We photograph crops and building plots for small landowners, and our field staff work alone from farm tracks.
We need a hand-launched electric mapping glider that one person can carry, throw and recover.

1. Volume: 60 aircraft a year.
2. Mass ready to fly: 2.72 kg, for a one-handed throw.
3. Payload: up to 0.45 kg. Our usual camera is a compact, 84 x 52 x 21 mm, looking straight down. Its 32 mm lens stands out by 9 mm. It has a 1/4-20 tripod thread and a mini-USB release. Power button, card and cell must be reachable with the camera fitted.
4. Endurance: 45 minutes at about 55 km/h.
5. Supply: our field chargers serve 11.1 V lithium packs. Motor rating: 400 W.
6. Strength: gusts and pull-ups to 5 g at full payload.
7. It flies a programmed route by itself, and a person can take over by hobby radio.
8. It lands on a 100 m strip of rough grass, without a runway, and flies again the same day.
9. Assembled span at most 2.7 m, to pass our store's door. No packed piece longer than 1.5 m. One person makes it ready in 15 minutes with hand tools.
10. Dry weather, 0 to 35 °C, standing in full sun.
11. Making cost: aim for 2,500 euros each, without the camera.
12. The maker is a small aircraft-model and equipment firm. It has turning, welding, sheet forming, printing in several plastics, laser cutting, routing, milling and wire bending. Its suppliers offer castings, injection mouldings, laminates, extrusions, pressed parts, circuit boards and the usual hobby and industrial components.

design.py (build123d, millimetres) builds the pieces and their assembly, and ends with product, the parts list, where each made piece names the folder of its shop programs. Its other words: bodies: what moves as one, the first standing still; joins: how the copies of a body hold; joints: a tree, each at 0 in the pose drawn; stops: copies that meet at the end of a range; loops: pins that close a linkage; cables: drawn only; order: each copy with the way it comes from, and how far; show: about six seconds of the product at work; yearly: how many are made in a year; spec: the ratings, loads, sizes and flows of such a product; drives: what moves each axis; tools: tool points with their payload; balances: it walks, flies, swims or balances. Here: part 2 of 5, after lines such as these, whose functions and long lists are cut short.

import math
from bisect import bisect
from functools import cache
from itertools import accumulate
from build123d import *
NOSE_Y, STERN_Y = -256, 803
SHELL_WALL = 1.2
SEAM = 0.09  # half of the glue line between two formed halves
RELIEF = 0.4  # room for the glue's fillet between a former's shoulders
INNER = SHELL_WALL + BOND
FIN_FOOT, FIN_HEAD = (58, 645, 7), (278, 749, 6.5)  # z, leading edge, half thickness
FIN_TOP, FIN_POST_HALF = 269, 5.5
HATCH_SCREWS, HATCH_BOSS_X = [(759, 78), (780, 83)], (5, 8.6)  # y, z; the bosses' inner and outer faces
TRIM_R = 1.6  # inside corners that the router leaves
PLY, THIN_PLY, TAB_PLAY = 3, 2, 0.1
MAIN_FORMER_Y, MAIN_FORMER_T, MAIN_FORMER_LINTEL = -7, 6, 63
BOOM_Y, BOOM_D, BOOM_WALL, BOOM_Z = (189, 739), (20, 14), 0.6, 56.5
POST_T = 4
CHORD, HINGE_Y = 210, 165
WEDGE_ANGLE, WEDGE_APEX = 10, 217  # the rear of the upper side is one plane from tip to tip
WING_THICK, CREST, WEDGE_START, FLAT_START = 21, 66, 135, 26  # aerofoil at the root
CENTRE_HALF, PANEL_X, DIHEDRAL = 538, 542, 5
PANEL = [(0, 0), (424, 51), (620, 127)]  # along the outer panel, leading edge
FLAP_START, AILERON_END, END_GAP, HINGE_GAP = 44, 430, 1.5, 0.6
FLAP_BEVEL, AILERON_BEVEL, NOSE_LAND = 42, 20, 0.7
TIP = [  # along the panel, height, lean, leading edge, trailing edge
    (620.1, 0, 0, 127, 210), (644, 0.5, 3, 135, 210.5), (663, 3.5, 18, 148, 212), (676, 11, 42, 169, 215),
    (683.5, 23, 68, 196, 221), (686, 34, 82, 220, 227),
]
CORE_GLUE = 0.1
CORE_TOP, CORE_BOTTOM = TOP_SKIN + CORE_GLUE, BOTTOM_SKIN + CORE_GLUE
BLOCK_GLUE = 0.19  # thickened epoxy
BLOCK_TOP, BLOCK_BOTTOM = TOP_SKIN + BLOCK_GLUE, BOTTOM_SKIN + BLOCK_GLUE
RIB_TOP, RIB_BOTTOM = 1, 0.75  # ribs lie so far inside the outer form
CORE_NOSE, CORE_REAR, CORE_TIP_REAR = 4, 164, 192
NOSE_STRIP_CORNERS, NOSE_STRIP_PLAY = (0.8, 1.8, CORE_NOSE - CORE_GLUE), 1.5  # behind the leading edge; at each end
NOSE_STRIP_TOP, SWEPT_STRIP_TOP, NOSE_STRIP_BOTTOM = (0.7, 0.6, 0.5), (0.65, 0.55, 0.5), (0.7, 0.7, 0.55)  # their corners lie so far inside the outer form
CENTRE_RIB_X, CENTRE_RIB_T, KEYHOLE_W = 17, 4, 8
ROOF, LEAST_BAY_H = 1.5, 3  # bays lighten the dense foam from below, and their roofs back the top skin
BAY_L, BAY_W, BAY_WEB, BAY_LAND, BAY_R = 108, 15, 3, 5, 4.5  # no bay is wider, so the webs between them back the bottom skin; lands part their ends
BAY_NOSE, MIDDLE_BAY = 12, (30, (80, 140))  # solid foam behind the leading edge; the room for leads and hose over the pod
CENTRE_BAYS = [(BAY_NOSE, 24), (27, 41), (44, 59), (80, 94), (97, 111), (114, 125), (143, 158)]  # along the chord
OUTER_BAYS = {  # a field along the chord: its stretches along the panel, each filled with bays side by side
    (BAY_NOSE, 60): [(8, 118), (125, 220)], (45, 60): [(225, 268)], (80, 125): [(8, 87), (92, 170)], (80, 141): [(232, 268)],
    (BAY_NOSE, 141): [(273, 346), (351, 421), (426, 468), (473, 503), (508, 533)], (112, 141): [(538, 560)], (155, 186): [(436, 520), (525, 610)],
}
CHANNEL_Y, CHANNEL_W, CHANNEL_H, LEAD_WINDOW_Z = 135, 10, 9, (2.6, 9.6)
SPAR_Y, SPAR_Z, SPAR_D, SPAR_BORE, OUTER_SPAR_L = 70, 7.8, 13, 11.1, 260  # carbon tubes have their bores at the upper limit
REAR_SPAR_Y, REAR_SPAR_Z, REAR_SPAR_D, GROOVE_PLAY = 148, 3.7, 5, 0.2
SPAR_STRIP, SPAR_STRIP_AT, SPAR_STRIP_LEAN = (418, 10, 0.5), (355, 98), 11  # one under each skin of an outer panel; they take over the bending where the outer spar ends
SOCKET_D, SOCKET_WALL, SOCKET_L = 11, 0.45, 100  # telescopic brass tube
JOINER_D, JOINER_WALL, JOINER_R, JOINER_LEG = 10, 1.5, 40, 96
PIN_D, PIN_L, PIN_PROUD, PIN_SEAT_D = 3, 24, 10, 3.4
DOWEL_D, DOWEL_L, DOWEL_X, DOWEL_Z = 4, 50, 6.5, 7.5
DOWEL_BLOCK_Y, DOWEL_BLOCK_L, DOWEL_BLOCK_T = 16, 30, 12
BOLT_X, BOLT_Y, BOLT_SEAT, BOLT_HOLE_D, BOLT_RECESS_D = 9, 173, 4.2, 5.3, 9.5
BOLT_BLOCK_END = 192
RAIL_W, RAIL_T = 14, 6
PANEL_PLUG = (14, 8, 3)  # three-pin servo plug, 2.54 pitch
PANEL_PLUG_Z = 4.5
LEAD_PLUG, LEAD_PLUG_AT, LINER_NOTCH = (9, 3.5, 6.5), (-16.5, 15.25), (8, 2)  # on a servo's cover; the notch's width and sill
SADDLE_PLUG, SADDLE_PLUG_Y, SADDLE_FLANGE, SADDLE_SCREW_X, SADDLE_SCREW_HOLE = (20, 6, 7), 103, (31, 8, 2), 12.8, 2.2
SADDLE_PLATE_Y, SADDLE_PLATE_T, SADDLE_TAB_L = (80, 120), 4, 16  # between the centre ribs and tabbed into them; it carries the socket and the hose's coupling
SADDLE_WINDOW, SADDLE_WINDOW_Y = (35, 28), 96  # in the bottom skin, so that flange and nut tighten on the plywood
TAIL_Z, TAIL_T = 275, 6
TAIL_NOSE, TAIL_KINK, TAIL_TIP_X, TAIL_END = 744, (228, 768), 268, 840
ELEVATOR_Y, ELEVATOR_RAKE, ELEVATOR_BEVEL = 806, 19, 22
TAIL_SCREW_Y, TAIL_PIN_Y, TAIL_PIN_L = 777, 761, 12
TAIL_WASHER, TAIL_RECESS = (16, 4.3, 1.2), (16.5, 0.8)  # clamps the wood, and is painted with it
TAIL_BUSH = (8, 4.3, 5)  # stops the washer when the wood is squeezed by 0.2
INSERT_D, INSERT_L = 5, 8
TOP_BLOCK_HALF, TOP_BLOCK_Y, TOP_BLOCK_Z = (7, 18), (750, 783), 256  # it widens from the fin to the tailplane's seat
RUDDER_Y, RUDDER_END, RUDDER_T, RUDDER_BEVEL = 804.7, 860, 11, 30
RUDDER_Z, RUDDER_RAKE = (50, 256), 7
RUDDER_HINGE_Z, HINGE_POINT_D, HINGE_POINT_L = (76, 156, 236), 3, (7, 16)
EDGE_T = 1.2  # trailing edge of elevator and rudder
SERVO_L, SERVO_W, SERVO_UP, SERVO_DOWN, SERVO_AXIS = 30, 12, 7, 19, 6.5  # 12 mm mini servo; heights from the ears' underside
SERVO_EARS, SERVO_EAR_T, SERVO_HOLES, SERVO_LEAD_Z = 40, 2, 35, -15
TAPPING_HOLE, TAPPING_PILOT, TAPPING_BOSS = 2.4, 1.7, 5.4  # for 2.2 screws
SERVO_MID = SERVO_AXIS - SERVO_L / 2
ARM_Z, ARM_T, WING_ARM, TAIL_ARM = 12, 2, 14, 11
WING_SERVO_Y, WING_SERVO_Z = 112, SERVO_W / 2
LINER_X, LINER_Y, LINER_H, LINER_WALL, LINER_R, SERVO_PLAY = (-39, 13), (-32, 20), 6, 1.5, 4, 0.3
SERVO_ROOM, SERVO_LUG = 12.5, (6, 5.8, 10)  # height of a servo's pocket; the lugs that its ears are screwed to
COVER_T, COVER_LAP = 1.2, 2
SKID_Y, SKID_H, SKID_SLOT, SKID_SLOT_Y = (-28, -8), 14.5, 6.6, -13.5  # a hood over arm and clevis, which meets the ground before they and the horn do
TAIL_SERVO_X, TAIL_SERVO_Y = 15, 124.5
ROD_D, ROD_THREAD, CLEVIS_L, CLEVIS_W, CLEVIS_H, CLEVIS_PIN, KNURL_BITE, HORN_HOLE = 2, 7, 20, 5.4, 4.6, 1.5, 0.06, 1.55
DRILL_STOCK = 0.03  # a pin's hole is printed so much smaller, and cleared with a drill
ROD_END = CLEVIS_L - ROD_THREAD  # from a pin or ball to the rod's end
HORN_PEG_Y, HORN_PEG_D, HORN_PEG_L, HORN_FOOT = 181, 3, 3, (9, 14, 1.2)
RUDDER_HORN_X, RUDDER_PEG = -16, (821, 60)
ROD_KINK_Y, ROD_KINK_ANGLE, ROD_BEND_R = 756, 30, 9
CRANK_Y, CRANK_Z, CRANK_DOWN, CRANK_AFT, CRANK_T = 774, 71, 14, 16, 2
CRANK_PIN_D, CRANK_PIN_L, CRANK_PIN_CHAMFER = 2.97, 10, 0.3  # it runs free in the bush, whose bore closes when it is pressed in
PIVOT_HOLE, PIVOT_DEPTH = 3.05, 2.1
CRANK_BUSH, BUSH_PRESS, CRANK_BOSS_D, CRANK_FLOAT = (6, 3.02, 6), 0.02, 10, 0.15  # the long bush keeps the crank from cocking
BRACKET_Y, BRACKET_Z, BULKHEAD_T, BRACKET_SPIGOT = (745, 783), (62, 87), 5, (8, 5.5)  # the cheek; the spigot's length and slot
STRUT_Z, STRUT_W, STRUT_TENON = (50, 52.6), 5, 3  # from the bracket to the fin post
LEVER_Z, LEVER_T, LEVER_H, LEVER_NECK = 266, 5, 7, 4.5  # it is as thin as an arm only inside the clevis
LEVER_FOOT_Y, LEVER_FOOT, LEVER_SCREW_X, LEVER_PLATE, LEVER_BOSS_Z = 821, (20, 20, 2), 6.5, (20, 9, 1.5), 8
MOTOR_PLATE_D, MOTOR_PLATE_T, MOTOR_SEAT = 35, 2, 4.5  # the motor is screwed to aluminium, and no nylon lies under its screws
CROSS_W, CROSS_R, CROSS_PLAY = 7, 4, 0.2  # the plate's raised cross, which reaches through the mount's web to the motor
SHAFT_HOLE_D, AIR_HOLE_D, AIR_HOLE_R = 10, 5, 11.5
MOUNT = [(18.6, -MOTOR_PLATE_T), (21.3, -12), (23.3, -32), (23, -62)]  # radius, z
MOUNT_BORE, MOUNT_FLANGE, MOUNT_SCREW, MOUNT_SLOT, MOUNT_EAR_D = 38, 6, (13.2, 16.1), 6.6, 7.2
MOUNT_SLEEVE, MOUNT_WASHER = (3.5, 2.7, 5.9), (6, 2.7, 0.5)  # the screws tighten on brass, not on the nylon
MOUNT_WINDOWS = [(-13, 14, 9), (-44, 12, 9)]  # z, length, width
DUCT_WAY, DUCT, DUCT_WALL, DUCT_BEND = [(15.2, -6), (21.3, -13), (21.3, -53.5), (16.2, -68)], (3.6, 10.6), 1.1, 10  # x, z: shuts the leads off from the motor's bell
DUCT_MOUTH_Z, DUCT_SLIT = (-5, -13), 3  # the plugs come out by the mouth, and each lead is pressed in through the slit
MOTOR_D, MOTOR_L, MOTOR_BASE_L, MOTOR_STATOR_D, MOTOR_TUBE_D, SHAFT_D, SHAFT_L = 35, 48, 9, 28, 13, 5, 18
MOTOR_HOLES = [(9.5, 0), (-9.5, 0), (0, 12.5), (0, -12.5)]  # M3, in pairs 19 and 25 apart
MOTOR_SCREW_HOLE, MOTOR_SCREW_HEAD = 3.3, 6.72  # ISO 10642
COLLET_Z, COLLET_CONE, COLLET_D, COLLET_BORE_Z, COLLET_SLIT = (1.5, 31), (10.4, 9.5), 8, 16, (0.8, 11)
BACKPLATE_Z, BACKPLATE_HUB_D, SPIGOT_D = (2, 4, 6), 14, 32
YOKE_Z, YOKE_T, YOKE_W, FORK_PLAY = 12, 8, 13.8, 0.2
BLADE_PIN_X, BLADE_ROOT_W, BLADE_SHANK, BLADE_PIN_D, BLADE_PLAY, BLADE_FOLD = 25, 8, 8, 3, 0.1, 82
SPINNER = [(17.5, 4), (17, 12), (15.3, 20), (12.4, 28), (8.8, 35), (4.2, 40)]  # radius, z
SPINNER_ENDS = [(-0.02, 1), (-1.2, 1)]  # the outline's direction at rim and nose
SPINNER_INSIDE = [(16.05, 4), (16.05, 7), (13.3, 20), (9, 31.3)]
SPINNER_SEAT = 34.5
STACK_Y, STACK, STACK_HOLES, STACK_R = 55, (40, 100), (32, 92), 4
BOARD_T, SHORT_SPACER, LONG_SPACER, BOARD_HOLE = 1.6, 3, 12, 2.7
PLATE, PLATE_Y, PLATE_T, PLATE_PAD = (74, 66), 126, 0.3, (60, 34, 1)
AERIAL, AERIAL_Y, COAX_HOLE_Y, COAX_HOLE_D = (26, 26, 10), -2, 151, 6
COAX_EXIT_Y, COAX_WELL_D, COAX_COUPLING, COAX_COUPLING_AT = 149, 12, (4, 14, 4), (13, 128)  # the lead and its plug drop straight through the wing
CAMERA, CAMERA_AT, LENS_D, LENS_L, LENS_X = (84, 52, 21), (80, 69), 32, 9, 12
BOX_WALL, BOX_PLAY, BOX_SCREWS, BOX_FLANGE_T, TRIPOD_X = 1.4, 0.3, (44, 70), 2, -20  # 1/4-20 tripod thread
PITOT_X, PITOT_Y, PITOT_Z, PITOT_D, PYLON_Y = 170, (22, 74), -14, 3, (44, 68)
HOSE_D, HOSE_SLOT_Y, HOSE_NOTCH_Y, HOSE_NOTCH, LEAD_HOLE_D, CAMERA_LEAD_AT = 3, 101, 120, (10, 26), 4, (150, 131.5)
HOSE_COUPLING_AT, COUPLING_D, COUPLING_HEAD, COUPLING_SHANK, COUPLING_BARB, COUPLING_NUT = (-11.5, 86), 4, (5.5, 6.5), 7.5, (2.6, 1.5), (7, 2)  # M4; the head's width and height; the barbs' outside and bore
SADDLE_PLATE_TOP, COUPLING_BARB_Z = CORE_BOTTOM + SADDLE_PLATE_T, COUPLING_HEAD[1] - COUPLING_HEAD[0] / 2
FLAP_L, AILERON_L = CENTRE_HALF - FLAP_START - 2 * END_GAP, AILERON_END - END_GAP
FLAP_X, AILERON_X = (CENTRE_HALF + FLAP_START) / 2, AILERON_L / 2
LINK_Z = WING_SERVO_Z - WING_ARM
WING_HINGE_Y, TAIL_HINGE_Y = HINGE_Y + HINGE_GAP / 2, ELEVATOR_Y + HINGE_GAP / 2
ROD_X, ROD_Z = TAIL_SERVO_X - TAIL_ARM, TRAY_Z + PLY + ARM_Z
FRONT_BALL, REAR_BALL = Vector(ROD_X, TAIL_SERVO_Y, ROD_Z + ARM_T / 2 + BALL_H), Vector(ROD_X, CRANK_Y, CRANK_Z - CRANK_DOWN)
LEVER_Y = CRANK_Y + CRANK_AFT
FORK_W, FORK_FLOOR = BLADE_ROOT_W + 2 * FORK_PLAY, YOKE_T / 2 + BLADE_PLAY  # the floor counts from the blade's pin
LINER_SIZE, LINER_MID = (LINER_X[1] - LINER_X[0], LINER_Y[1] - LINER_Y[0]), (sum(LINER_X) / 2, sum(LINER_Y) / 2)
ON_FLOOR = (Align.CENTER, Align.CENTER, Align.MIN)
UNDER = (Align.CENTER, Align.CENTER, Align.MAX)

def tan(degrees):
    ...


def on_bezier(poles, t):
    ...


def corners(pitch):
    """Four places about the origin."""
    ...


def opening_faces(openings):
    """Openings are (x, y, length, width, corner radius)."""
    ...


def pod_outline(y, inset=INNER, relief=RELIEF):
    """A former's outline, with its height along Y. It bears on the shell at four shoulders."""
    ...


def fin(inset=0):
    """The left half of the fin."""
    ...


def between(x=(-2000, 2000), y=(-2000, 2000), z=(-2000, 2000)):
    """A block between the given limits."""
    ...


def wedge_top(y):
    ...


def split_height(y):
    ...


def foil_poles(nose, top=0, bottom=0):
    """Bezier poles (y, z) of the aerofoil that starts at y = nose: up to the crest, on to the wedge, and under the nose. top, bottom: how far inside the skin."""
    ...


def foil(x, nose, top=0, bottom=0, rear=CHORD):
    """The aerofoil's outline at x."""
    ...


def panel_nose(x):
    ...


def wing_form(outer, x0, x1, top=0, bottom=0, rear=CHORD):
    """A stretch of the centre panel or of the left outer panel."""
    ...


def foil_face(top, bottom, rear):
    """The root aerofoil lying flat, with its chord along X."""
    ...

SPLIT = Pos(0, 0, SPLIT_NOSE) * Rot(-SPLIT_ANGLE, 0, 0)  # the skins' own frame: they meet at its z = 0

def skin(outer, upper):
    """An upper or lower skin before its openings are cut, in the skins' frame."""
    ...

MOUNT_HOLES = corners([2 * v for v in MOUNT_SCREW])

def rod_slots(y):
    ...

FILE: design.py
# ---------------------------------------------------------------- Tail

def make_fin_top_block():  # plugs the fin and carries the tailplane
    plug = fin(INNER + RELIEF) & between((0, 20), TOP_BLOCK_Y, (TOP_BLOCK_Z, FIN_TOP + 1))
    with BuildPart() as block:
        for z, half in zip((FIN_TOP + SEAM, TAIL_Z), TOP_BLOCK_HALF):
            with BuildSketch(Plane.XY.offset(z)):
                with Locations((0, (TAIL_NOSE + 2 + STERN_Y) / 2)):
                    RectangleRounded(2 * half, STERN_Y - TAIL_NOSE - 2, half - 1)
        loft()
        with Locations((0, STERN_Y, TAIL_Z)):
            Box(CLEVIS_W + 1, 2 * (STERN_Y - TOP_BLOCK_Y[1]), TAIL_Z - FIN_TOP, align=UNDER, mode=Mode.SUBTRACT)  # the elevator's lever and link
        add([plug, plug.mirror(Plane.YZ)])
        with Locations((0, TAIL_SCREW_Y, TAIL_Z)):
            Hole(INSERT_D / 2, INSERT_L + 2)
        with Locations((0, TAIL_PIN_Y, TAIL_Z)):
            Hole(PIN_D / 2 + TAB_PLAY / 2, TAIL_PIN_L - 3.5)
    return block.part


def tailplane_outline():
    with BuildSketch() as plan:
        with BuildLine():
            sweep = Line((0, TAIL_NOSE), TAIL_KINK)
            TangentArc(TAIL_KINK, (TAIL_TIP_X, ELEVATOR_Y), tangent=sweep % 1)
            Line((TAIL_TIP_X, ELEVATOR_Y), (0, ELEVATOR_Y))
            mirror(about=Plane.YZ)
        make_face()
    return plan.sketch


TAIL_NOSE_R = 2


def make_tailplane():
    plan = tailplane_outline()
    with BuildPart() as tailplane:
        extrude(plan, amount=TAIL_T, dir=(0, 0, 1))
        rim = tailplane.edges().filter_by(Axis.Z, reverse=True).filter_by(lambda edge: edge.center().Y < ELEVATOR_Y - 1)
        fillet(rim, TAIL_NOSE_R)
        with Locations((0, TAIL_SCREW_Y, TAIL_T)):
            CounterBoreHole(TAIL_BUSH[0] / 2 + TAB_PLAY / 2, TAIL_RECESS[0] / 2, TAIL_RECESS[1])
        with Locations((0, TAIL_PIN_Y, 0)):
            Cylinder(PIN_D / 2 + TAB_PLAY / 2, 4, align=ON_FLOOR, mode=Mode.SUBTRACT)
    return tailplane.part


ELEVATOR_NOSE = ELEVATOR_Y + HINGE_GAP
ELEVATOR_TAPER = math.degrees(math.atan((TAIL_T - EDGE_T) / 2 / (TAIL_END - ELEVATOR_NOSE)))
ELEVATOR_SECTION = [(ELEVATOR_NOSE, TAIL_T), (ELEVATOR_NOSE + TAIL_T * tan(ELEVATOR_BEVEL), TAIL_T * tan(ELEVATOR_BEVEL) * tan(ELEVATOR_TAPER)),
                    (TAIL_END, (TAIL_T - EDGE_T) / 2), (TAIL_END, (TAIL_T + EDGE_T) / 2)]
LEVER_SEAT = Pos(0, LEVER_FOOT_Y, (LEVER_FOOT_Y - ELEVATOR_NOSE) * tan(ELEVATOR_TAPER)) * Rot(ELEVATOR_TAPER, 0, 0)
PLATE_ON_ELEVATOR = Pos(0, LEVER_FOOT_Y, TAIL_T - LEVER_SEAT.position.Z) * Rot(-ELEVATOR_TAPER, 0, 0)
LEVER_SCREWS = [LEVER_SEAT * Pos(x, 0, -LEVER_FOOT[2]) * Rot(180, 0, 0) for x in (LEVER_SCREW_X, -LEVER_SCREW_X)]


def make_elevator():
    reach = TAIL_TIP_X + (TAIL_END - ELEVATOR_NOSE) * tan(ELEVATOR_RAKE)
    with BuildPart() as elevator:
        with BuildSketch(Plane.YZ):
            Polygon(*ELEVATOR_SECTION, align=None)
        extrude(amount=reach + 5, both=True)
        for side in (-1, 1):
            split(bisect_by=Plane((side * TAIL_TIP_X, ELEVATOR_NOSE, 0), z_dir=(-side, tan(ELEVATOR_RAKE), 0)))
        with Locations(*LEVER_SCREWS):
            Hole(TAPPING_HOLE / 2, 2 * TAIL_T)
    return elevator.part


RUDDER_SHOULDER = RUDDER_Y + (RUDDER_T / 2 - 1) * tan(RUDDER_BEVEL)
RUDDER_TAPER = math.degrees(math.atan((RUDDER_T - EDGE_T) / 2 / (RUDDER_END - RUDDER_SHOULDER)))
RUDDER_SECTION = [(1, RUDDER_Y), (RUDDER_T / 2, RUDDER_SHOULDER), (EDGE_T / 2, RUDDER_END), (-EDGE_T / 2, RUDDER_END), (-RUDDER_T / 2, RUDDER_SHOULDER), (-1, RUDDER_Y)]
HORN_SEAT = Pos(-RUDDER_T / 2 + (RUDDER_PEG[0] - RUDDER_SHOULDER) * tan(RUDDER_TAPER), *RUDDER_PEG) * Rot(0, 0, -RUDDER_TAPER) * Rot(0, 90, 0)
KNUCKLE_ROOM = (5, 2.5)  # diameter, depth


def make_rudder():
    with BuildPart() as rudder:
        with BuildSketch():
            Polygon(*RUDDER_SECTION, align=None)
        extrude(amount=TAIL_Z)
        for z, up in zip(RUDDER_Z, (1, -1)):
            split(bisect_by=Plane((0, RUDDER_Y, z), z_dir=(0, -up * tan(RUDDER_RAKE), up)))
        with Locations(*[Pos(0, RUDDER_Y, z) * Rot(90, 0, 0) for z in RUDDER_HINGE_Z]):
            CounterBoreHole(HINGE_POINT_D / 2 + TAB_PLAY / 2, KNUCKLE_ROOM[0] / 2, KNUCKLE_ROOM[1], HINGE_POINT_L[1] + 1)
            with Locations((0, 0, -KNUCKLE_ROOM[1])):
                Cone(0, KNUCKLE_ROOM[0] / 2, KNUCKLE_ROOM[0] * 0.3, align=UNDER, mode=Mode.SUBTRACT)  # the drill's point
        with Locations(HORN_SEAT):
            Cylinder(HORN_PEG_D / 2 + TAB_PLAY / 2, HORN_PEG_L + 0.5, align=ON_FLOOR, mode=Mode.SUBTRACT)
    return rudder.part


def make_elevator_lever():  # screwed through the elevator to its plate
    front, rear = (LEVER_SEAT * Pos(0, way * LEVER_FOOT[1] / 2, -0.2) for way in (-1, 1))
    front, rear, pin = (front.position.Y, front.position.Z), (rear.position.Y, rear.position.Z), (LEVER_Y, LEVER_Z - TAIL_Z)
    with BuildPart() as lever:
        with BuildSketch(Plane.YZ):
            with Locations(pin):
                Circle(CLEVIS_H / 2)
            Polygon(front, (front[0], front[1] - LEVER_H - 0.5), (rear[0] - 1, rear[1] - 1.5), (rear[0] - 1, rear[1] - 0.2), align=None)
            make_hull()
            with Locations(pin):
                Circle((HORN_HOLE - DRILL_STOCK) / 2, mode=Mode.SUBTRACT)
        extrude(amount=LEVER_T / 2, both=True)
        for side in (-1, 1):
            add(between((side * ARM_T / 2, side * LEVER_T), (0, LEVER_Y + LEVER_NECK)), mode=Mode.SUBTRACT)
        with Locations(LEVER_SEAT):
            Box(*LEVER_FOOT, align=UNDER)
        with Locations(*LEVER_SCREWS):
            Hole(TAPPING_HOLE / 2, TAIL_T)
    return lever.part


def make_lever_plate():
    with BuildPart() as plate:
        with BuildSketch(Plane(PLATE_ON_ELEVATOR)):
            RectangleRounded(*LEVER_PLATE[:2], 3)
        extrude(amount=LEVER_PLATE[2])
        with Locations(*LEVER_SCREWS):
            Cylinder(TAPPING_BOSS / 2, LEVER_FOOT[2] + LEVER_BOSS_Z, align=UNDER)
            Hole(TAPPING_PILOT / 2, 2 * LEVER_BOSS_Z)
        split(bisect_by=Plane(PLATE_ON_ELEVATOR))
    return plate.part


def make_rudder_horn():
    foot = RUDDER_PEG[0] - HORN_FOOT[1] / 2
    with BuildPart() as horn:
        with BuildSketch(Plane.XY.offset(ROD_Z)):
            with Locations((RUDDER_HORN_X, RUDDER_Y)):
                Circle(CLEVIS_H / 2)
            with Locations((-RUDDER_T / 2, foot + 0.6), (-RUDDER_T / 2 + 1.2, foot + HORN_FOOT[1] - 0.6)):
                Circle(0.4)
            make_hull()
            with Locations((RUDDER_HORN_X, RUDDER_Y)):
                Circle((HORN_HOLE - DRILL_STOCK) / 2, mode=Mode.SUBTRACT)
        extrude(amount=ARM_T / 2, both=True)
        with Locations(HORN_SEAT):
            Box(HORN_FOOT[0] + 2, *HORN_FOOT[1:], align=UNDER)
            Cylinder(HORN_PEG_D / 2, HORN_PEG_L, align=ON_FLOOR)
    return horn.part


def make_bellcrank():
    with BuildPart() as crank:
        with BuildSketch() as plan:
            SlotCenterPoint((CRANK_AFT / 2, 0), (0, 0), CLEVIS_H)
            SlotCenterPoint((0, -CRANK_DOWN / 2), (0, 0), CLEVIS_H + 1.4)
            Circle(CRANK_BOSS_D / 2)
            Circle((CRANK_BUSH[0] - BUSH_PRESS) / 2, mode=Mode.SUBTRACT)
            with Locations((CRANK_AFT, 0)):
                Circle(HORN_HOLE / 2, mode=Mode.SUBTRACT)
            with Locations((0, -CRANK_DOWN)):
                Circle(ROD_D / 2, mode=Mode.SUBTRACT)  # M2, for the ball stud
        extrude(amount=CRANK_T)
    return crank.part


def make_crank_pin():
    with BuildPart() as pin:
        Cylinder(CRANK_PIN_D / 2, CRANK_PIN_L, align=ON_FLOOR)
        chamfer(pin.edges().filter_by(GeomType.CIRCLE), CRANK_PIN_CHAMFER)
    return pin.part


def make_crank_bracket():  # plugs the boom's tube, and places the bellcrank and the fin post from it
    (front, rear), (low, high), end = BRACKET_Y, BRACKET_Z, BOOM_Y[1]
    cheek, slots = -CRANK_BUSH[2] / 2 - CRANK_FLOAT, Plane.XZ.offset(-end) * rod_slots(end)
    with BuildPart() as bracket:
        with BuildSketch(Plane.YZ):
            Polygon((end, low), (rear, low), (rear, high), (front + 10, high), (end, high - 10), align=None)
            with Locations((front + 9, low + 7.5)):
                Circle(4.5, mode=Mode.SUBTRACT)
        extrude(amount=FIN_FOOT[2], both=True)
        half = fin(INNER + RELIEF)
        add(half.fuse(half.mirror(Plane.YZ)), mode=Mode.INTERSECT)
        add(between((cheek, 20), (front, STERN_Y)), mode=Mode.SUBTRACT)
        with Locations(*[Pos(HATCH_BOSS_X[0], y, z) * Rot(0, 90, 0) for y, z in HATCH_SCREWS]):
            Cylinder(TAPPING_BOSS / 2, HATCH_BOSS_X[0] - cheek, align=UNDER)
            Hole(TAPPING_PILOT / 2, 7)
        with Locations(Pos(0, CRANK_Y, CRANK_Z) * Rot(0, 90, 0)):
            Hole((PIVOT_HOLE - DRILL_STOCK) / 2)
        extrude(Plane.XZ.offset(-end) * pod_outline(end + BULKHEAD_T, SHELL_WALL + BLOCK_GLUE), amount=BULKHEAD_T, dir=(0, 1, 0))  # the bulkhead takes the fin's loads from the shell
        with Locations(Pos(0, end, BOOM_Z) * Rot(90, 0, 0)):
            Cylinder(BOOM_D[1] / 2, BULKHEAD_T, align=UNDER)
            Cylinder(BOOM_D[1] / 2 - BOOM_WALL - TAB_PLAY / 2, BRACKET_SPIGOT[0], align=ON_FLOOR)
            chamfer(bracket.edges().group_by(Axis.Y)[0], 0.5)
            Box(BOOM_D[1], BRACKET_SPIGOT[1], BRACKET_SPIGOT[0], align=ON_FLOOR, mode=Mode.SUBTRACT)
        extrude(slots, amount=BULKHEAD_T, dir=(0, 1, 0), mode=Mode.SUBTRACT)
        add(between((-STRUT_W / 2, STRUT_W / 2), (end, STERN_Y - POST_T), STRUT_Z))
        add(between((-STRUT_TENON / 2, STRUT_TENON / 2), (STERN_Y - POST_T, STERN_Y), STRUT_Z))
    return bracket.part


def rod(length):
    """Steel wire with an M2 thread on both ends, along Y."""
    with BuildPart() as wire:
        Cylinder(ROD_D / 2, length, rotation=(-90, 0, 0), align=ON_FLOOR)
    return wire.part


WING_ROD_L = WING_HINGE_Y - WING_SERVO_Y - 2 * ROD_END
ELEVATOR_ROD_L = (REAR_BALL - FRONT_BALL).length - 2 * ROD_END
ELEVATOR_LINK_L = LEVER_Z - CRANK_Z - 2 * ROD_END
RUDDER_ROD = [(-ROD_X, TAIL_SERVO_Y + ROD_END), (-ROD_X, ROD_KINK_Y), (RUDDER_HORN_X, ROD_KINK_Y + (-ROD_X - RUDDER_HORN_X) / tan(ROD_KINK_ANGLE)),
              (RUDDER_HORN_X, RUDDER_Y - ROD_END)]


def make_wing_rod():
    return rod(WING_ROD_L)


def make_elevator_rod():
    return rod(ELEVATOR_ROD_L)


def make_elevator_link():
    return rod(ELEVATOR_LINK_L)


def make_rudder_rod():
    with BuildPart() as wire:
        with BuildLine():
            FilletPolyline(*RUDDER_ROD, radius=ROD_BEND_R)
        with BuildSketch(Plane(RUDDER_ROD[0], z_dir=(0, 1, 0))):
            Circle(ROD_D / 2)
        sweep()
    return wire.part


# ---------------------------------------------------------------- Wing skins

def round_opening(x, y, d):
    return x, y, d, d, d / 2


def liner_opening(x, side=1):
    return side * (x + LINER_MID[0]), WING_SERVO_Y + LINER_MID[1], *(v + 2 * TAB_PLAY for v in LINER_SIZE), LINER_R + TAB_PLAY


BOX_SCREW_PLACES = [(CAMERA_AT[0] + x, CAMERA_AT[1] + y) for x, y in corners(BOX_SCREWS)]
PLATE_SEAT = Pos(0, PLATE_Y, wedge_top(PLATE_Y) - 0.1) * Rot(-WEDGE_ANGLE, 0, 0)
GROMMET_SEAT = PLATE_SEAT * Pos(0, COAX_HOLE_Y - PLATE_Y, PLATE_PAD[2] + PLATE_T)
TOP_SKIN_HOLES = [  # start, direction, diameter
    (tuple((GROMMET_SEAT * Pos(0, 0, 0.5)).position), tuple(Vector(0, 0, -1).rotate(Axis.X, -WEDGE_ANGLE)), COAX_HOLE_D),
    *[((x, BOLT_Y, wedge_top(BOLT_Y) + 1.5), (0, 0, -1), BOLT_RECESS_D + 0.5) for x in (-BOLT_X, BOLT_X)],
    *[((x, -1, DOWEL_Z), (0, 1, 0), DOWEL_D + 0.5) for x in (-DOWEL_X, DOWEL_X)],
]
SADDLE_SCREWS = [(x, SADDLE_PLUG_Y) for x in (SADDLE_SCREW_X, -SADDLE_SCREW_X)]
CENTRE_BOTTOM_OPENINGS = [liner_opening(FLAP_X), liner_opening(FLAP_X, -1), *[round_opening(x, BOLT_Y, BOLT_HOLE_D + 0.2) for x in (-BOLT_X, BOLT_X)],
                          *[round_opening(x, y, 4) for x, y in BOX_SCREW_PLACES], round_opening(*CAMERA_LEAD_AT, LEAD_HOLE_D), round_opening(0, COAX_EXIT_Y, COAX_HOLE_D),
                          (0, SADDLE_WINDOW_Y, *SADDLE_WINDOW, TRIM_R), (PITOT_X, HOSE_SLOT_Y, 5, 18, 2.5)]


def trimmed_skin(outer, upper, openings=(), side=1):
    cutters = opening_faces(openings).moved(SPLIT.inverse()) if openings else None
    with BuildPart() as sheet:
        add(skin(outer, upper))
        if openings:
            extrude(cutters, amount=30, both=True, mode=Mode.SUBTRACT)
        if side < 0:
            mirror(about=Plane.YZ, mode=Mode.REPLACE)
    return sheet.part


def make_centre_top_skin():
    with BuildPart() as sheet:
        add(skin(False, True))
        for start, way, d in TOP_SKIN_HOLES:
            with Locations(SPLIT.inverse() * Location(Plane(start, z_dir=way))):
                Cylinder(d / 2, 10, align=ON_FLOOR, mode=Mode.SUBTRACT)
    return sheet.part


def make_centre_bottom_skin():
    return trimmed_skin(False, False, CENTRE_BOTTOM_OPENINGS)


def make_left_top_skin():
    return trimmed_skin(True, True)


def make_right_top_skin():
    return trimmed_skin(True, True, side=-1)


def make_left_bottom_skin():
    return trimmed_skin(True, False, [liner_opening(AILERON_X)])


def make_right_bottom_skin():
    return trimmed_skin(True, False, [liner_opening(AILERON_X)], -1)


# ---------------------------------------------------------------- Wing cores, spars and ribs

BLOCK_HALF = CENTRE_RIB_X - CORE_GLUE  # of what lies between the centre ribs
CORE_X = (CENTRE_RIB_X + CENTRE_RIB_T + CENTRE_HALF - PLY) / 2  # the two centre cores are alike, each with its flap servo in its middle
CORE_HALF = CENTRE_HALF - PLY - CORE_GLUE - CORE_X
CORES = {  # from, to, front
    "middle": (-BLOCK_HALF, BLOCK_HALF, DOWEL_BLOCK_Y + DOWEL_BLOCK_L + CORE_GLUE), "centre": (-CORE_HALF, CORE_HALF, CORE_NOSE), "outer": (PLY + CORE_GLUE, PANEL[-1][0], CORE_NOSE),
}
SPAR_GROOVE, REAR_GROOVE = SPAR_D + GROOVE_PLAY, REAR_SPAR_D + GROOVE_PLAY


def core_plan(kind):
    """The core's outline from above."""
    x0, x1, front = CORES[kind]
    with BuildSketch() as plan:
        if kind == "outer":
            step = AILERON_END + 1
            Polygon(*[(x, panel_nose(x) + front) for x in (x0, PANEL[1][0], x1)], (x1, CORE_TIP_REAR), (step, CORE_TIP_REAR), (step, CORE_REAR), (x0, CORE_REAR), align=None)
            fillet(plan.vertices().sort_by_distance((step, CORE_REAR))[0], BAY_R)
        else:
            Polygon((x0, front), (x1, front), (x1, CORE_REAR), (x0, CORE_REAR), align=None)
    return plan.sketch


@cache
def core_curve(nose, curve, top=CORE_TOP, bottom=CORE_BOTTOM):
    """Points (y, z) along one of the three curves of a core's section."""
    poles = [Vector(*pole) for pole in foil_poles(nose, top, bottom)[curve]]
    return [tuple(on_bezier(poles, k / 400))[:2] for k in range(401)]


def core_height(nose, y):
    """The core's upper side at y, in the section that starts at nose."""
    return next((z for along, z in (*core_curve(nose, 0), *core_curve(nose, 1)) if along >= y), wedge_top(y) - CORE_TOP)


def bay(kind, *ends):
    """A bay's height, in half millimetres under its roof, and its outline. Its two ends are (x, front, rear)."""
    (x0, f0, r0), (x1, f1, r1) = ends
    outline = [(x0, f0), (x1, f1), (x1, r1), (x0, r0)]
    lowest = min(core_height(panel_nose(x) if kind == "outer" else 0, y) for x, y in outline)
    with BuildSketch() as plan:
        Polygon(*outline, align=None)
        fillet(plan.vertices(), BAY_R)
    roof = ROOF + (SPAR_STRIP[2] + CORE_GLUE if kind == "outer" else 0)  # a spar strip is let into it
    return max(math.floor(2 * (lowest - roof)) / 2, LEAST_BAY_H), plan.face()


def outer_bays(field, stretch):
    """As few bays as fill a field. They taper where it follows the leading edge."""
    fronts, rear = [max(field[0], panel_nose(x) + BAY_NOSE) for x in stretch], field[1]
    count = math.ceil((rear - fronts[0] + BAY_WEB) / (BAY_W + BAY_WEB))
    pitches = [(rear - front + BAY_WEB) / count for front in fronts]
    return [bay("outer", *[(x, front + k * pitch, front + (k + 1) * pitch - BAY_WEB) for x, front, pitch in zip(stretch, fronts, pitches)]) for k in range(count)]


@cache
def core_pockets(kind):
    """What is routed into a core from below, as (height, face): bays, the servo's pocket, the saddle plate's seat, and ways for the hose and the aerial's lead."""
    if kind == "middle":
        (width, row), (front, rear) = MIDDLE_BAY, SADDLE_PLATE_Y
        bays = [bay(kind, (-width / 2, *row), (width / 2, *row))]
        plain = [(WING_THICK - 7, round_opening(0, (COAX_HOLE_Y + COAX_EXIT_Y) / 2, COAX_WELL_D)),
                 (SADDLE_PLATE_TOP + CORE_GLUE, (0, (front + rear) / 2, 2 * (CENTRE_RIB_X + BAY_R), rear - front + 2 * CORE_GLUE, BAY_R))]
    elif kind == "centre":
        half = LINER_SIZE[0] / 2
        starts = [half + BAY_LAND + k * (BAY_L + BAY_LAND) for k in (0, 1)]
        bays = [bay(kind, (x, *row), (x + BAY_L, *row)) for row in CENTRE_BAYS for start in starts for x in (start, -start - BAY_L)]
        bays += [bay(kind, (-half, *row), (half, *row)) for row in CENTRE_BAYS if not SPAR_Y < row[0] < CHANNEL_Y]  # ahead of the servo and behind it
        plain = [(SERVO_ROOM, liner_opening(FLAP_X - CORE_X)), *[(CHANNEL_H, (side * (CORE_X - PITOT_X), HOSE_NOTCH_Y, *HOSE_NOTCH, BAY_R)) for side in (-1, 1)]]
    else:
        bays = [pocket for field, stretches in OUTER_BAYS.items() for stretch in stretches for pocket in outer_bays(field, stretch)]
        plain = [(SERVO_ROOM, liner_opening(AILERON_X))]
    return [*bays, *[(height, opening_faces([opening]).face()) for height, opening in plain]]


def core_grooves(kind):
    """Grooves in a core's underside, as (x0, x1, y, width, height): spars, leads, and room for the locating pins."""
    start, end = CORES[kind][0] - 13, CORES[kind][1] + 13
    spar, channel = (SPAR_Y, SPAR_GROOVE, SPAR_Z + SPAR_GROOVE / 2), (CHANNEL_Y - 1, CHANNEL_W + 2, CHANNEL_H)
    rear = (REAR_SPAR_Y, REAR_GROOVE, REAR_SPAR_Z + REAR_GROOVE / 2)
    if kind == "outer":
        return [(start, OUTER_SPAR_L + PLY + 5, *spar), (start, end, *rear), (start, AILERON_X + 10, *channel)]
    return [(start, end, *spar), (start, end, *channel), *[(x, x + 22, *rear) for x in (start, end - 22) if kind == "centre"]]


def groove_face(x0, x1, y, width):
    return opening_faces([((x0 + x1) / 2, y, x1 - x0, width, min(BAY_R, width / 2))])


def spar_strip_room(low, high, play=0):
    """A block over the way of the left panel's spar strips."""
    x, y = (v / 2 + play for v in SPAR_STRIP[:2])
    return between((-x, x), (-y, y), (low, high)).moved(Pos(*SPAR_STRIP_AT) * Rot(0, 0, SPAR_STRIP_LEAN))


def under_top_skin(depth, play=0):
    """The upper part of that block, down to a depth below the core's upper side."""
    return spar_strip_room(WING_THICK / 4, WING_THICK, play).cut(wing_form(True, PANEL[0][0], PANEL[-1][0], CORE_TOP + depth, CORE_BOTTOM, CORE_TIP_REAR))


def make_lower_spar_strip():
    with BuildPart() as strip:
        Box(*SPAR_STRIP, align=ON_FLOOR)
    return strip.part


def upper_spar_strip(side):
    """Drawn as it lies, bent along the top skin."""
    with BuildPart() as strip:
        add(under_top_skin(SPAR_STRIP[2]))
        add(wing_form(True, PANEL[0][0], PANEL[-1][0], CORE_TOP, CORE_BOTTOM, CORE_TIP_REAR), mode=Mode.INTERSECT)
        if side < 0:
            mirror(about=Plane.YZ, mode=Mode.REPLACE)
    return strip.part


def make_left_upper_spar_strip():
    return upper_spar_strip(1)


def make_right_upper_spar_strip():
    return upper_spar_strip(-1)


def core(kind, side=1):
    x0, x1, front = CORES[kind]
    plan, pockets = core_plan(kind), core_pockets(kind)
    grooves = [(groove_face(*groove[:4]), groove[4]) for groove in core_grooves(kind)]
    with BuildPart() as foam:
        add(wing_form(kind == "outer", x0 - 1, x1 + 1, CORE_TOP, CORE_BOTTOM, CORE_TIP_REAR + 5))
        extrude(plan, amount=WING_THICK, dir=(0, 0, 1), mode=Mode.INTERSECT)
        for level in sorted({height for height, face in pockets}):
            extrude([face for height, face in pockets if height == level], amount=level, dir=(0, 0, 1), mode=Mode.SUBTRACT)
        for face, height in grooves:
            extrude(face, amount=height, mode=Mode.SUBTRACT)
        if kind == "outer":
            depth = SPAR_STRIP[2] + CORE_GLUE
            add(spar_strip_room(0, CORE_BOTTOM + depth, CORE_GLUE), mode=Mode.SUBTRACT)
            add(under_top_skin(depth, CORE_GLUE), mode=Mode.SUBTRACT)
        if side < 0:
            mirror(about=Plane.YZ, mode=Mode.REPLACE)
    return foam.part


def make_middle_core():
    return core("middle")


def make_centre_core():
    return core("centre")


def make_left_core():
    return core("outer")


def make_right_core():
    return core("outer", -1)


NOSE_RUNS = [((CORE_X - CORE_HALF, 0), (CORE_X + CORE_HALF, 0)), ((PLY, panel_nose(PLY)), PANEL[1]), (PANEL[1], PANEL[2])]  # straight stretches of the leading edge


def nose_section(run):
    """Fills the skins' nose at the thin end of its stretch. The origin is on the leading edge."""
    (x0, y0), (x1, nose) = run
    square = (x1 - x0) / math.dist(*run)
    upper, lower = ([max(p for p in core_curve(nose, curve, inset, inset) if p[0] <= nose + back) for back, inset in zip(NOSE_STRIP_CORNERS, insets)]
                    for curve, insets in ((0, SWEPT_STRIP_TOP if nose else NOSE_STRIP_TOP), (2, NOSE_STRIP_BOTTOM)))
    backs = [*NOSE_STRIP_CORNERS, *NOSE_STRIP_CORNERS[::-1]]
    return [(round(back * square, 2), round(z - split_height(nose), 2)) for back, (y, z) in zip(backs, lower + upper[::-1])]


def nose_strip(run):
    """Both skins are glued to it, so that their seam is backed."""
    with BuildPart() as strip:
        with BuildSketch(Plane.YZ):
            Polygon(*nose_section(run), align=None)
        extrude(amount=math.floor(math.dist(*run) / 2 - NOSE_STRIP_PLAY), both=True)
    return strip.part


def make_centre_nose_strip():
    return nose_strip(NOSE_RUNS[0])


def make_inner_nose_strip():
    return nose_strip(NOSE_RUNS[1])


def make_outer_nose_strip():
    return nose_strip(NOSE_RUNS[2])


def make_centre_rib():  # two of them tie the dowels' and the bolts' blocks to the spar
    with BuildPart() as rib:
        with BuildSketch():
            add(foil_face(BLOCK_TOP, RIB_BOTTOM, BOLT_BLOCK_END))
            Rectangle(2 * CORE_NOSE, 2 * WING_THICK, mode=Mode.SUBTRACT)
            with Locations((SPAR_Y, SPAR_Z)):
                Circle(SPAR_D / 2 + TAB_PLAY / 2, mode=Mode.SUBTRACT)
                Rectangle(KEYHOLE_W, SPAR_Z, align=(Align.CENTER, Align.MAX), mode=Mode.SUBTRACT)
            with Locations((CHANNEL_Y - 1, sum(LEAD_WINDOW_Z) / 2)):
                RectangleRounded(CHANNEL_W + 2, LEAD_WINDOW_Z[1] - LEAD_WINDOW_Z[0], 2, mode=Mode.SUBTRACT)
            with Locations((SADDLE_PLUG_Y, 0)):
                Rectangle(SADDLE_TAB_L + 2 * TAB_PLAY, 2 * (SADDLE_PLATE_TOP + CORE_GLUE), mode=Mode.SUBTRACT)
        extrude(amount=CENTRE_RIB_T)
    return rib.part


def make_saddle_plate():  # its tabs take the plug's push into the ribs
    front, rear = SADDLE_PLATE_Y
    openings = opening_faces([(0, SADDLE_PLUG_Y, *(v + 2 * TAB_PLAY for v in SADDLE_PLUG[:2]), TRIM_R), round_opening(*HOSE_COUPLING_AT, COUPLING_D + 2 * TAB_PLAY)])
    with BuildPart() as plate:
        with BuildSketch():
            with Locations((0, (front + rear) / 2)):
                Rectangle(2 * BLOCK_HALF, rear - front)
            with Locations((0, SADDLE_PLUG_Y)):
                Rectangle(2 * (BLOCK_HALF + CENTRE_RIB_T), SADDLE_TAB_L)
            add(openings, mode=Mode.SUBTRACT)
            with Locations(*SADDLE_SCREWS):
                Circle(SADDLE_SCREW_HOLE / 2, mode=Mode.SUBTRACT)
        extrude(amount=SADDLE_PLATE_T)
    return plate.part


def tube(d, bore, length):
    with BuildPart() as stock:
        Cylinder(d / 2, length, align=ON_FLOOR)
        if bore:
            Cylinder(bore / 2, length, align=ON_FLOOR, mode=Mode.SUBTRACT)
    return stock.part


def make_joiner_socket():
    return tube(SOCKET_D, SOCKET_D - 2 * SOCKET_WALL, SOCKET_L)

def make_joiner():
    with BuildPart() as joiner:
        with BuildLine(Plane.XZ):
            FilletPolyline((-JOINER_LEG, 0), (0, 0), Vector(JOINER_LEG, 0, 0).rotate(Axis.Y, -DIHEDRAL), radius=JOINER_R)
        with BuildSketch(Plane.YZ.offset(-JOINER_LEG)):
            Circle(JOINER_D / 2)
            Circle(JOINER_D / 2 - JOINER_WALL, mode=Mode.SUBTRACT)
        sweep()
    return joiner.part


PANEL_DROP = (PANEL_X - CENTRE_HALF + PLY / 2) * tan(DIHEDRAL)  # pin and plug run on along the outer panel's slope


def make_end_rib():
    with BuildPart() as rib:
        with BuildSketch():
            add(foil_face(RIB_TOP, RIB_BOTTOM, CORE_REAR))
            with Locations((SPAR_Y, SPAR_Z)):
                Circle(SOCKET_D / 2 + TAB_PLAY / 2, mode=Mode.SUBTRACT)
            with Locations((REAR_SPAR_Y, REAR_SPAR_Z - PANEL_DROP)):
                Circle(PIN_SEAT_D / 2, mode=Mode.SUBTRACT)
            with Locations((CHANNEL_Y, PANEL_PLUG_Z - PANEL_DROP)):
                Rectangle(PANEL_PLUG[1] + 2 * TAB_PLAY, PANEL_PLUG[2] + 0.5, mode=Mode.SUBTRACT)
        extrude(amount=PLY)
    return rib.part


def root_rib(side):
    """A wedge that fills the dihedral's gap, with a spigot inside the skins."""
    face = Pos(PANEL_X, 0, 0) * Rot(0, -DIHEDRAL, 0)
    wedge = Solid.extrude(Face(foil(-SEAM, 0, rear=HINGE_Y)), (-8, 0, 0)) & between(x=(CENTRE_HALF + SEAM, 600)).moved(face.inverse())
    with BuildPart() as rib:
        add(wedge)
        add(wing_form(True, -SEAM, PLY, RIB_TOP, RIB_BOTTOM, CORE_REAR))
        with BuildSketch(Plane.YZ.offset(-10)):
            with Locations((SPAR_Y, SPAR_Z)):
                Circle(SOCKET_D / 2 + TAB_PLAY / 2)
            with Locations((REAR_SPAR_Y, REAR_SPAR_Z)):
                Circle(PIN_D / 2 + TAB_PLAY / 2)
            with Locations((CHANNEL_Y, PANEL_PLUG_Z)):
                Rectangle(PANEL_PLUG[1] + 2 * TAB_PLAY, PANEL_PLUG[2] + 2 * TAB_PLAY)
        extrude(amount=20, mode=Mode.SUBTRACT)
        if side < 0:
            mirror(about=Plane.YZ, mode=Mode.REPLACE)
    return rib.part


def make_left_root_rib():
    return root_rib(1)


def make_right_root_rib():
    return root_rib(-1)


def tip(side):
    root_nose, sections = PANEL[-1][1], []
    for x, z, lean, nose, tail in TIP:
        share = (tail - nose) / (CHORD - root_nose)
        stretch = Matrix([[1, 0, 0, 0], [0, share, 0, nose - share * root_nose], [0, 0, max(share, 0.35) * (1 if x == TIP[0][0] else 0.9), 0]])
        sections.append(foil(0, root_nose).transform_geometry(stretch).moved(Pos(x, 0, z) * Rot(0, -lean, 0)))
    with BuildPart() as curl:
        add(Solid.make_loft(sections))
        with Locations(Pos(TIP[0][0], REAR_SPAR_Y, REAR_SPAR_Z) * Rot(0, -90, 0)):
            Hole(PIN_D / 2 + TAB_PLAY / 2, PIN_PROUD + 1)
        if side < 0:
            mirror(about=Plane.YZ, mode=Mode.REPLACE)
    return curl.part


def make_left_tip():
    return tip(1)


def make_right_tip():
    return tip(-1)


DOWEL_DEPTH = MAIN_FORMER_Y + DOWEL_L - DOWEL_BLOCK_Y


def make_dowel_block():
    with BuildPart() as block:
        Box(2 * BLOCK_HALF, DOWEL_BLOCK_L, DOWEL_BLOCK_T, align=(Align.CENTER, Align.MIN, Align.MIN))
        with Locations(*[Pos(x, 0, DOWEL_Z - BLOCK_BOTTOM) * Rot(90, 0, 0) for x in (-DOWEL_X, DOWEL_X)]):
            Hole(DOWEL_D / 2 + TAB_PLAY / 4, DOWEL_DEPTH)
    return block.part


BOLT_BLOCK_SECTION = [(CORE_REAR + CORE_GLUE, BLOCK_BOTTOM), (BOLT_BLOCK_END, BLOCK_BOTTOM), *[(y, wedge_top(y) - BLOCK_TOP) for y in (BOLT_BLOCK_END, CORE_REAR + CORE_GLUE)]]


def make_bolt_block():
    with BuildPart() as block:
        with BuildSketch(Plane.YZ):
            Polygon(*BOLT_BLOCK_SECTION, align=None)
        extrude(amount=BLOCK_HALF, both=True)
        with Locations((-BOLT_X, BOLT_Y, BOLT_SEAT), (BOLT_X, BOLT_Y, BOLT_SEAT)):
            Cylinder(BOLT_RECESS_D / 2, WING_THICK, align=ON_FLOOR, mode=Mode.SUBTRACT)
            Hole(BOLT_HOLE_D / 2)
    return block.part


def make_camera_rail():  # fills a bay's mouth
    with BuildPart() as rail:
        with BuildSketch():
            RectangleRounded(BAY_L - 2 * CORE_GLUE, RAIL_W - 2 * CORE_GLUE, BAY_R)
            with Locations((-BOX_SCREWS[0] / 2, 0), (BOX_SCREWS[0] / 2, 0)):
                Circle(BLIND_NUT_M2_5[3] / 2, mode=Mode.SUBTRACT)
        extrude(amount=RAIL_T)
    return rail.part


# ---------------------------------------------------------------- Flaps, ailerons and their servos' seats

def surface_section(bevel):
    nose = HINGE_Y + HINGE_GAP
    return [(nose, wedge_top(nose)), (nose, wedge_top(nose) - NOSE_LAND), (nose + wedge_top(nose) * tan(bevel), 0), (CHORD, 0), (CHORD, wedge_top(CHORD))]


def control_surface(length, bevel):
    with BuildPart() as surface:
        with BuildSketch(Plane.YZ):
            Polygon(*surface_section(bevel), align=None)
        extrude(amount=length / 2, both=True)
        with Locations((0, HORN_PEG_Y, 0)):
            Cylinder(HORN_PEG_D / 2 + TAB_PLAY / 2, HORN_PEG_L + 0.5, align=ON_FLOOR, mode=Mode.SUBTRACT)
    return surface.part


def make_flap():
    return control_surface(FLAP_L, FLAP_BEVEL)


def make_aileron():
    return control_surface(AILERON_L, AILERON_BEVEL)


def make_wing_horn():
    with BuildPart() as horn:
        with BuildSketch(Plane.YZ):
            with Locations((WING_HINGE_Y, LINK_Z)):
                Circle(CLEVIS_H / 2)
            with Locations(*[(HORN_PEG_Y + way * (HORN_FOOT[1] / 2 - 0.6), -HORN_FOOT[2] / 2) for way in (-1, 1)]):
                Circle(0.4)
            make_hull()
            with Locations((WING_HINGE_Y, LINK_Z)):
                Circle((HORN_HOLE - DRILL_STOCK) / 2, mode=Mode.SUBTRACT)
        extrude(amount=ARM_T / 2, both=True)
        with Locations((0, HORN_PEG_Y, 0)):
            Box(*HORN_FOOT, align=UNDER)
            Cylinder(HORN_PEG_D / 2, HORN_PEG_L, align=ON_FLOOR)
    return horn.part


LINER_HOLES = corners([v - 2 * LINER_R for v in LINER_SIZE])
COVER_SCREWS = [(LINER_MID[0] + x, LINER_MID[1] + y) for x, y in LINER_HOLES]
EAR_Y = [SERVO_MID + way * SERVO_HOLES / 2 for way in (1, -1)]


def make_servo_liner():  # lines a servo's pocket and takes its cover's screws; it suits either wing
    with BuildPart() as liner:
        with BuildSketch():
            RectangleRounded(*LINER_SIZE, LINER_R)
            RectangleRounded(*(v - 2 * LINER_WALL for v in LINER_SIZE), LINER_R - LINER_WALL, mode=Mode.SUBTRACT)
            with Locations(*LINER_HOLES):
                Circle(LINER_R - 0.8)
                Circle(TAPPING_PILOT / 2, mode=Mode.SUBTRACT)
        extrude(amount=LINER_H)
        with Locations(*[(side * LINER_MID[0], LINER_SIZE[1] / 2, LINER_NOTCH[1]) for side in (-1, 1)]):
            Box(LINER_NOTCH[0], 4 * LINER_WALL, LINER_H, align=ON_FLOOR, mode=Mode.SUBTRACT)  # the lead
    return liner.part


def servo_cover(side):
    """The servo lies on it, screwed by both ears, and comes out with it. The origin is under the arm."""
    rear = LINER_Y[1] + COVER_LAP
    with BuildPart() as cover:
        with BuildSketch(Plane.YZ):
            Polygon((SKID_Y[0], 0), (SKID_Y[1], -SKID_H), (rear, -SKID_H), (rear, 0), align=None)
        extrude(amount=SKID_SLOT / 2 + COVER_T, both=True)
        fillet(cover.edges().filter_by(Axis.X).group_by(Axis.Z)[0].sort_by(Axis.Y)[0], 8)
        with BuildSketch():
            with Locations(LINER_MID):
                RectangleRounded(*(v + 2 * COVER_LAP for v in LINER_SIZE), LINER_R + COVER_LAP)
            with Locations(*COVER_SCREWS):
                Circle(TAPPING_HOLE / 2, mode=Mode.SUBTRACT)
        extrude(amount=-COVER_T)
        with BuildSketch(Plane.YZ):
            Polygon((SKID_SLOT_Y, 0), (SKID_SLOT_Y, -SKID_H / 2), (SKID_Y[1] + 3, COVER_T - SKID_H), (rear, COVER_T - SKID_H), (rear, 0), align=None)
        extrude(amount=SKID_SLOT / 2, both=True, mode=Mode.SUBTRACT)
        with Locations(*[(-ARM_Z - SERVO_LUG[0] / 2, SERVO_MID + way * ((SERVO_L + SERVO_LUG[1]) / 2 + TAB_PLAY), 0) for way in (-1, 1)]):
            Box(*SERVO_LUG, align=ON_FLOOR)
        with Locations(*[Pos(-ARM_Z, y, WING_SERVO_Z) * Rot(0, 90, 0) for y in EAR_Y]):
            Hole(TAPPING_PILOT / 2, SERVO_LUG[0])
        if side < 0:
            mirror(about=Plane.YZ, mode=Mode.REPLACE)
    return cover.part


def make_left_servo_cover():
    return servo_cover(1)


def make_right_servo_cover():
    return servo_cover(-1)


# ---------------------------------------------------------------- Motor mount and folding propeller

def lead_duct(wall):
    """The way of the motor's three leads along the mount's left side, or its outside."""
    start, then = (Vector(x, 0, z) for x, z in DUCT_WAY[:2])
    with BuildPart() as duct:
        with BuildLine(Plane.XZ):
            FilletPolyline(*DUCT_WAY, radius=DUCT_BEND)
        with BuildSketch(Plane(start, x_dir=(0, 1, 0), z_dir=then - start)):
            RectangleRounded(DUCT[1] + 2 * wall, DUCT[0] + 2 * wall, 1 + wall)
        sweep()
    return duct.part


def motor_cross(play=0):
    """An arm to each of the motor's screws."""
    with BuildSketch() as cross:
        for x, y in MOTOR_HOLES[::2]:
            SlotCenterPoint((0, 0), (x, y), CROSS_W + 2 * play)
        fillet(cross.vertices().sort_by_distance((0, 0))[:4], CROSS_R - play)
    return cross.sketch


def make_motor_plate():  # the mount's web is shut in between its disc and the motor, and its cross takes the torque
    cross = Plane.XY.offset(-MOTOR_SEAT) * motor_cross()
    with BuildPart() as plate:
        Cylinder(MOTOR_PLATE_D / 2, MOTOR_PLATE_T, align=UNDER)
        extrude(cross, amount=MOTOR_SEAT - MOTOR_PLATE_T, dir=(0, 0, 1))
        Hole(SHAFT_HOLE_D / 2)
        with Locations(*MOTOR_HOLES):
            CounterSinkHole(MOTOR_SCREW_HOLE / 2, MOTOR_SCREW_HEAD / 2, MOTOR_SEAT, 90)
        with PolarLocations(AIR_HOLE_R, 4, 45):
            Hole(AIR_HOLE_D / 2)
    return plate.part


def make_motor_mount():
    rear, throat, web = MOUNT[-1][1], MOTOR_D / 2 + 0.3, CROSS_PLAY - MOTOR_SEAT
    outside, way, cross = lead_duct(DUCT_WALL), lead_duct(0), motor_cross(CROSS_PLAY)
    with BuildPart() as mount:
        add(outside & between(z=(rear, web)))
        with Locations(*[(x, y, rear) for x, y in MOUNT_HOLES]):
            Cylinder(MOUNT_EAR_D / 2, MOUNT_FLANGE, align=ON_FLOOR)
        Cylinder(throat + 0.2, -rear, align=UNDER, mode=Mode.SUBTRACT)
        with BuildSketch(Plane.XZ):
            with BuildLine():
                Spline(*MOUNT)
                Polyline(MOUNT[-1], (throat, rear), (throat, rear + MOUNT_FLANGE), (MOUNT_BORE / 2, rear + MOUNT_FLANGE),
                         (MOUNT_BORE / 2, web - MOTOR_BASE_L), (MOTOR_D / 2 - 1, web), (0, web), (0, MOUNT[0][1]), MOUNT[0])
            make_face()
        revolve(axis=Axis.Z)
        add(way, mode=Mode.SUBTRACT)
        with BuildSketch(Plane.YZ.offset(DUCT_WAY[0][0])):
            with Locations((0, sum(DUCT_MOUTH_Z) / 2)):
                RectangleRounded(DUCT[1] + 0.4, DUCT_MOUTH_Z[0] - DUCT_MOUTH_Z[1], 1)
        extrude(amount=MOTOR_D / 2, mode=Mode.SUBTRACT)
        add(between((DUCT_WAY[1][0] - DUCT[0] / 2 + 0.2, MOTOR_D), (-DUCT_SLIT / 2, DUCT_SLIT / 2), (rear, DUCT_MOUTH_Z[0] - 1)), mode=Mode.SUBTRACT)
        extrude(cross, amount=MOTOR_SEAT, dir=(0, 0, -1), mode=Mode.SUBTRACT)
        with PolarLocations(AIR_HOLE_R, 4, 45):
            Hole(AIR_HOLE_D / 2, MOTOR_SEAT)
        for x, y in MOUNT_HOLES:  # slots for the screws' heads and their key, which show the motor
            with BuildSketch(Plane.XY.offset(rear + MOUNT_FLANGE)):
                SlotCenterPoint((1.2 * x, 1.2 * y), (x, y), MOUNT_SLOT)
            extrude(amount=-rear, mode=Mode.SUBTRACT)
            with BuildSketch(Plane.XY.offset(web - 1)):  # no feather edge is left where a slot breaks through
                SlotCenterPoint((x, y), (0.85 * x, 0.85 * y), MOUNT_SLOT - 1.6)
            extrude(amount=-MOTOR_BASE_L, mode=Mode.SUBTRACT)
            with Locations((x, y, rear)):
                Cylinder((MOUNT_SLEEVE[0] + TAB_PLAY) / 2, MOUNT_FLANGE, align=ON_FLOOR, mode=Mode.SUBTRACT)
        with BuildSketch(Plane.XZ):
            for z, length, width in MOUNT_WINDOWS:
                with Locations((0, z)):
                    SlotOverall(length, width, rotation=90)
        extrude(amount=-MOTOR_D, mode=Mode.SUBTRACT)
    return mount.part


def make_mount_sleeve():
    return tube(*MOUNT_SLEEVE)


def collet_radius(z):
    (wide, end), start = COLLET_CONE, COLLET_Z[0]
    return (wide + (COLLET_D - wide) * (z - start) / (end - start)) / 2


SPINNER_THREAD, COLLET_THREAD_Z = (3, 8), 18  # M3 and its depth; where the M8 x 1 ends


def make_collet():  # M8 x 1 outside
    start, end = COLLET_Z
    with BuildPart() as collet:
        with BuildSketch(Plane.XZ):
            Polygon((SHAFT_D / 2, start), (COLLET_CONE[0] / 2, start), (COLLET_D / 2, COLLET_CONE[1]), (COLLET_D / 2, end - 0.7), (COLLET_D / 2 - 0.7, end),
                    (SPINNER_THREAD[0] / 2, end), (SPINNER_THREAD[0] / 2, end - SPINNER_THREAD[1]), (1.25, end - SPINNER_THREAD[1]),
                    (1.25, end - SPINNER_THREAD[1] - 1), (0, end - SPINNER_THREAD[1] - 1), (0, COLLET_BORE_Z), (SHAFT_D / 2, COLLET_BORE_Z), align=None)
        revolve(axis=Axis.Z)
        with Locations((0, 0, start)):
            Box(COLLET_SLIT[0], 2 * COLLET_D, COLLET_SLIT[1], align=ON_FLOOR, mode=Mode.SUBTRACT)
    return collet.part


def make_backplate():  # its cone draws the collet shut
    back, rim, spigot = BACKPLATE_Z
    with BuildPart() as plate:
        with BuildSketch(Plane.XZ):
            Polygon((collet_radius(back), back), (SPINNER[0][0], back), SPINNER[0], (SPIGOT_D / 2, rim), (SPIGOT_D / 2, spigot - 0.4), (SPIGOT_D / 2 - 0.4, spigot),
                    (BACKPLATE_HUB_D / 2, spigot), (BACKPLATE_HUB_D / 2, YOKE_Z), (collet_radius(COLLET_CONE[1] - 1), YOKE_Z), (collet_radius(COLLET_CONE[1] - 1), COLLET_CONE[1] - 1), align=None)
        revolve(axis=Axis.Z)
    return plate.part


def make_yoke():
    with BuildPart() as yoke:
        with BuildSketch(Plane.XZ):
            SlotCenterToCenter(2 * BLADE_PIN_X, YOKE_T)
            with Locations((-BLADE_PIN_X, 0), (BLADE_PIN_X, 0)):
                Circle(BLADE_PIN_D / 2, mode=Mode.SUBTRACT)
        extrude(amount=YOKE_W / 2, both=True)
        with Locations((-BLADE_PIN_X, 0), (BLADE_PIN_X, 0)):
            Box(2 * FORK_FLOOR, FORK_W, 2 * YOKE_T, mode=Mode.SUBTRACT)
        Hole(COLLET_D / 2 + 0.025)
    return yoke.part


SPINNER_HOLE_D, SPINNER_RECESS_D, SPINNER_SLOT_W, SPINNER_SLOT_Z = 3.2, 6, YOKE_W + 0.4, YOKE_Z + YOKE_T + 0.3


def make_spinner():
    nose = SPINNER[-1][1]
    with BuildPart() as spinner:
        with BuildSketch(Plane.XZ):
            with BuildLine():
                Spline(*SPINNER, tangents=SPINNER_ENDS)
                Polyline(SPINNER[-1], (SPINNER_RECESS_D / 2, nose), (SPINNER_RECESS_D / 2, SPINNER_SEAT), (SPINNER_HOLE_D / 2, SPINNER_SEAT),
                         (SPINNER_HOLE_D / 2, SPINNER_INSIDE[-1][1]), *SPINNER_INSIDE[::-1], SPINNER[0])
            make_face()
        revolve(axis=Axis.Z)
        Box(2 * MOTOR_D, SPINNER_SLOT_W, SPINNER_SLOT_Z, align=ON_FLOOR, mode=Mode.SUBTRACT)
    return spinner.part


# ---------------------------------------------------------------- Avionics and payload

def board(thickness):
    with BuildPart() as plate:
        with BuildSketch():
            RectangleRounded(*STACK, STACK_R)
            with Locations(*corners(STACK_HOLES)):
                Circle(BOARD_HOLE / 2, mode=Mode.SUBTRACT)
        extrude(amount=thickness)
    return plate.part


def make_autopilot_tray():
    return board(THIN_PLY)


def make_autopilot():
    return board(BOARD_T)


def make_servo_board():
    return board(BOARD_T)
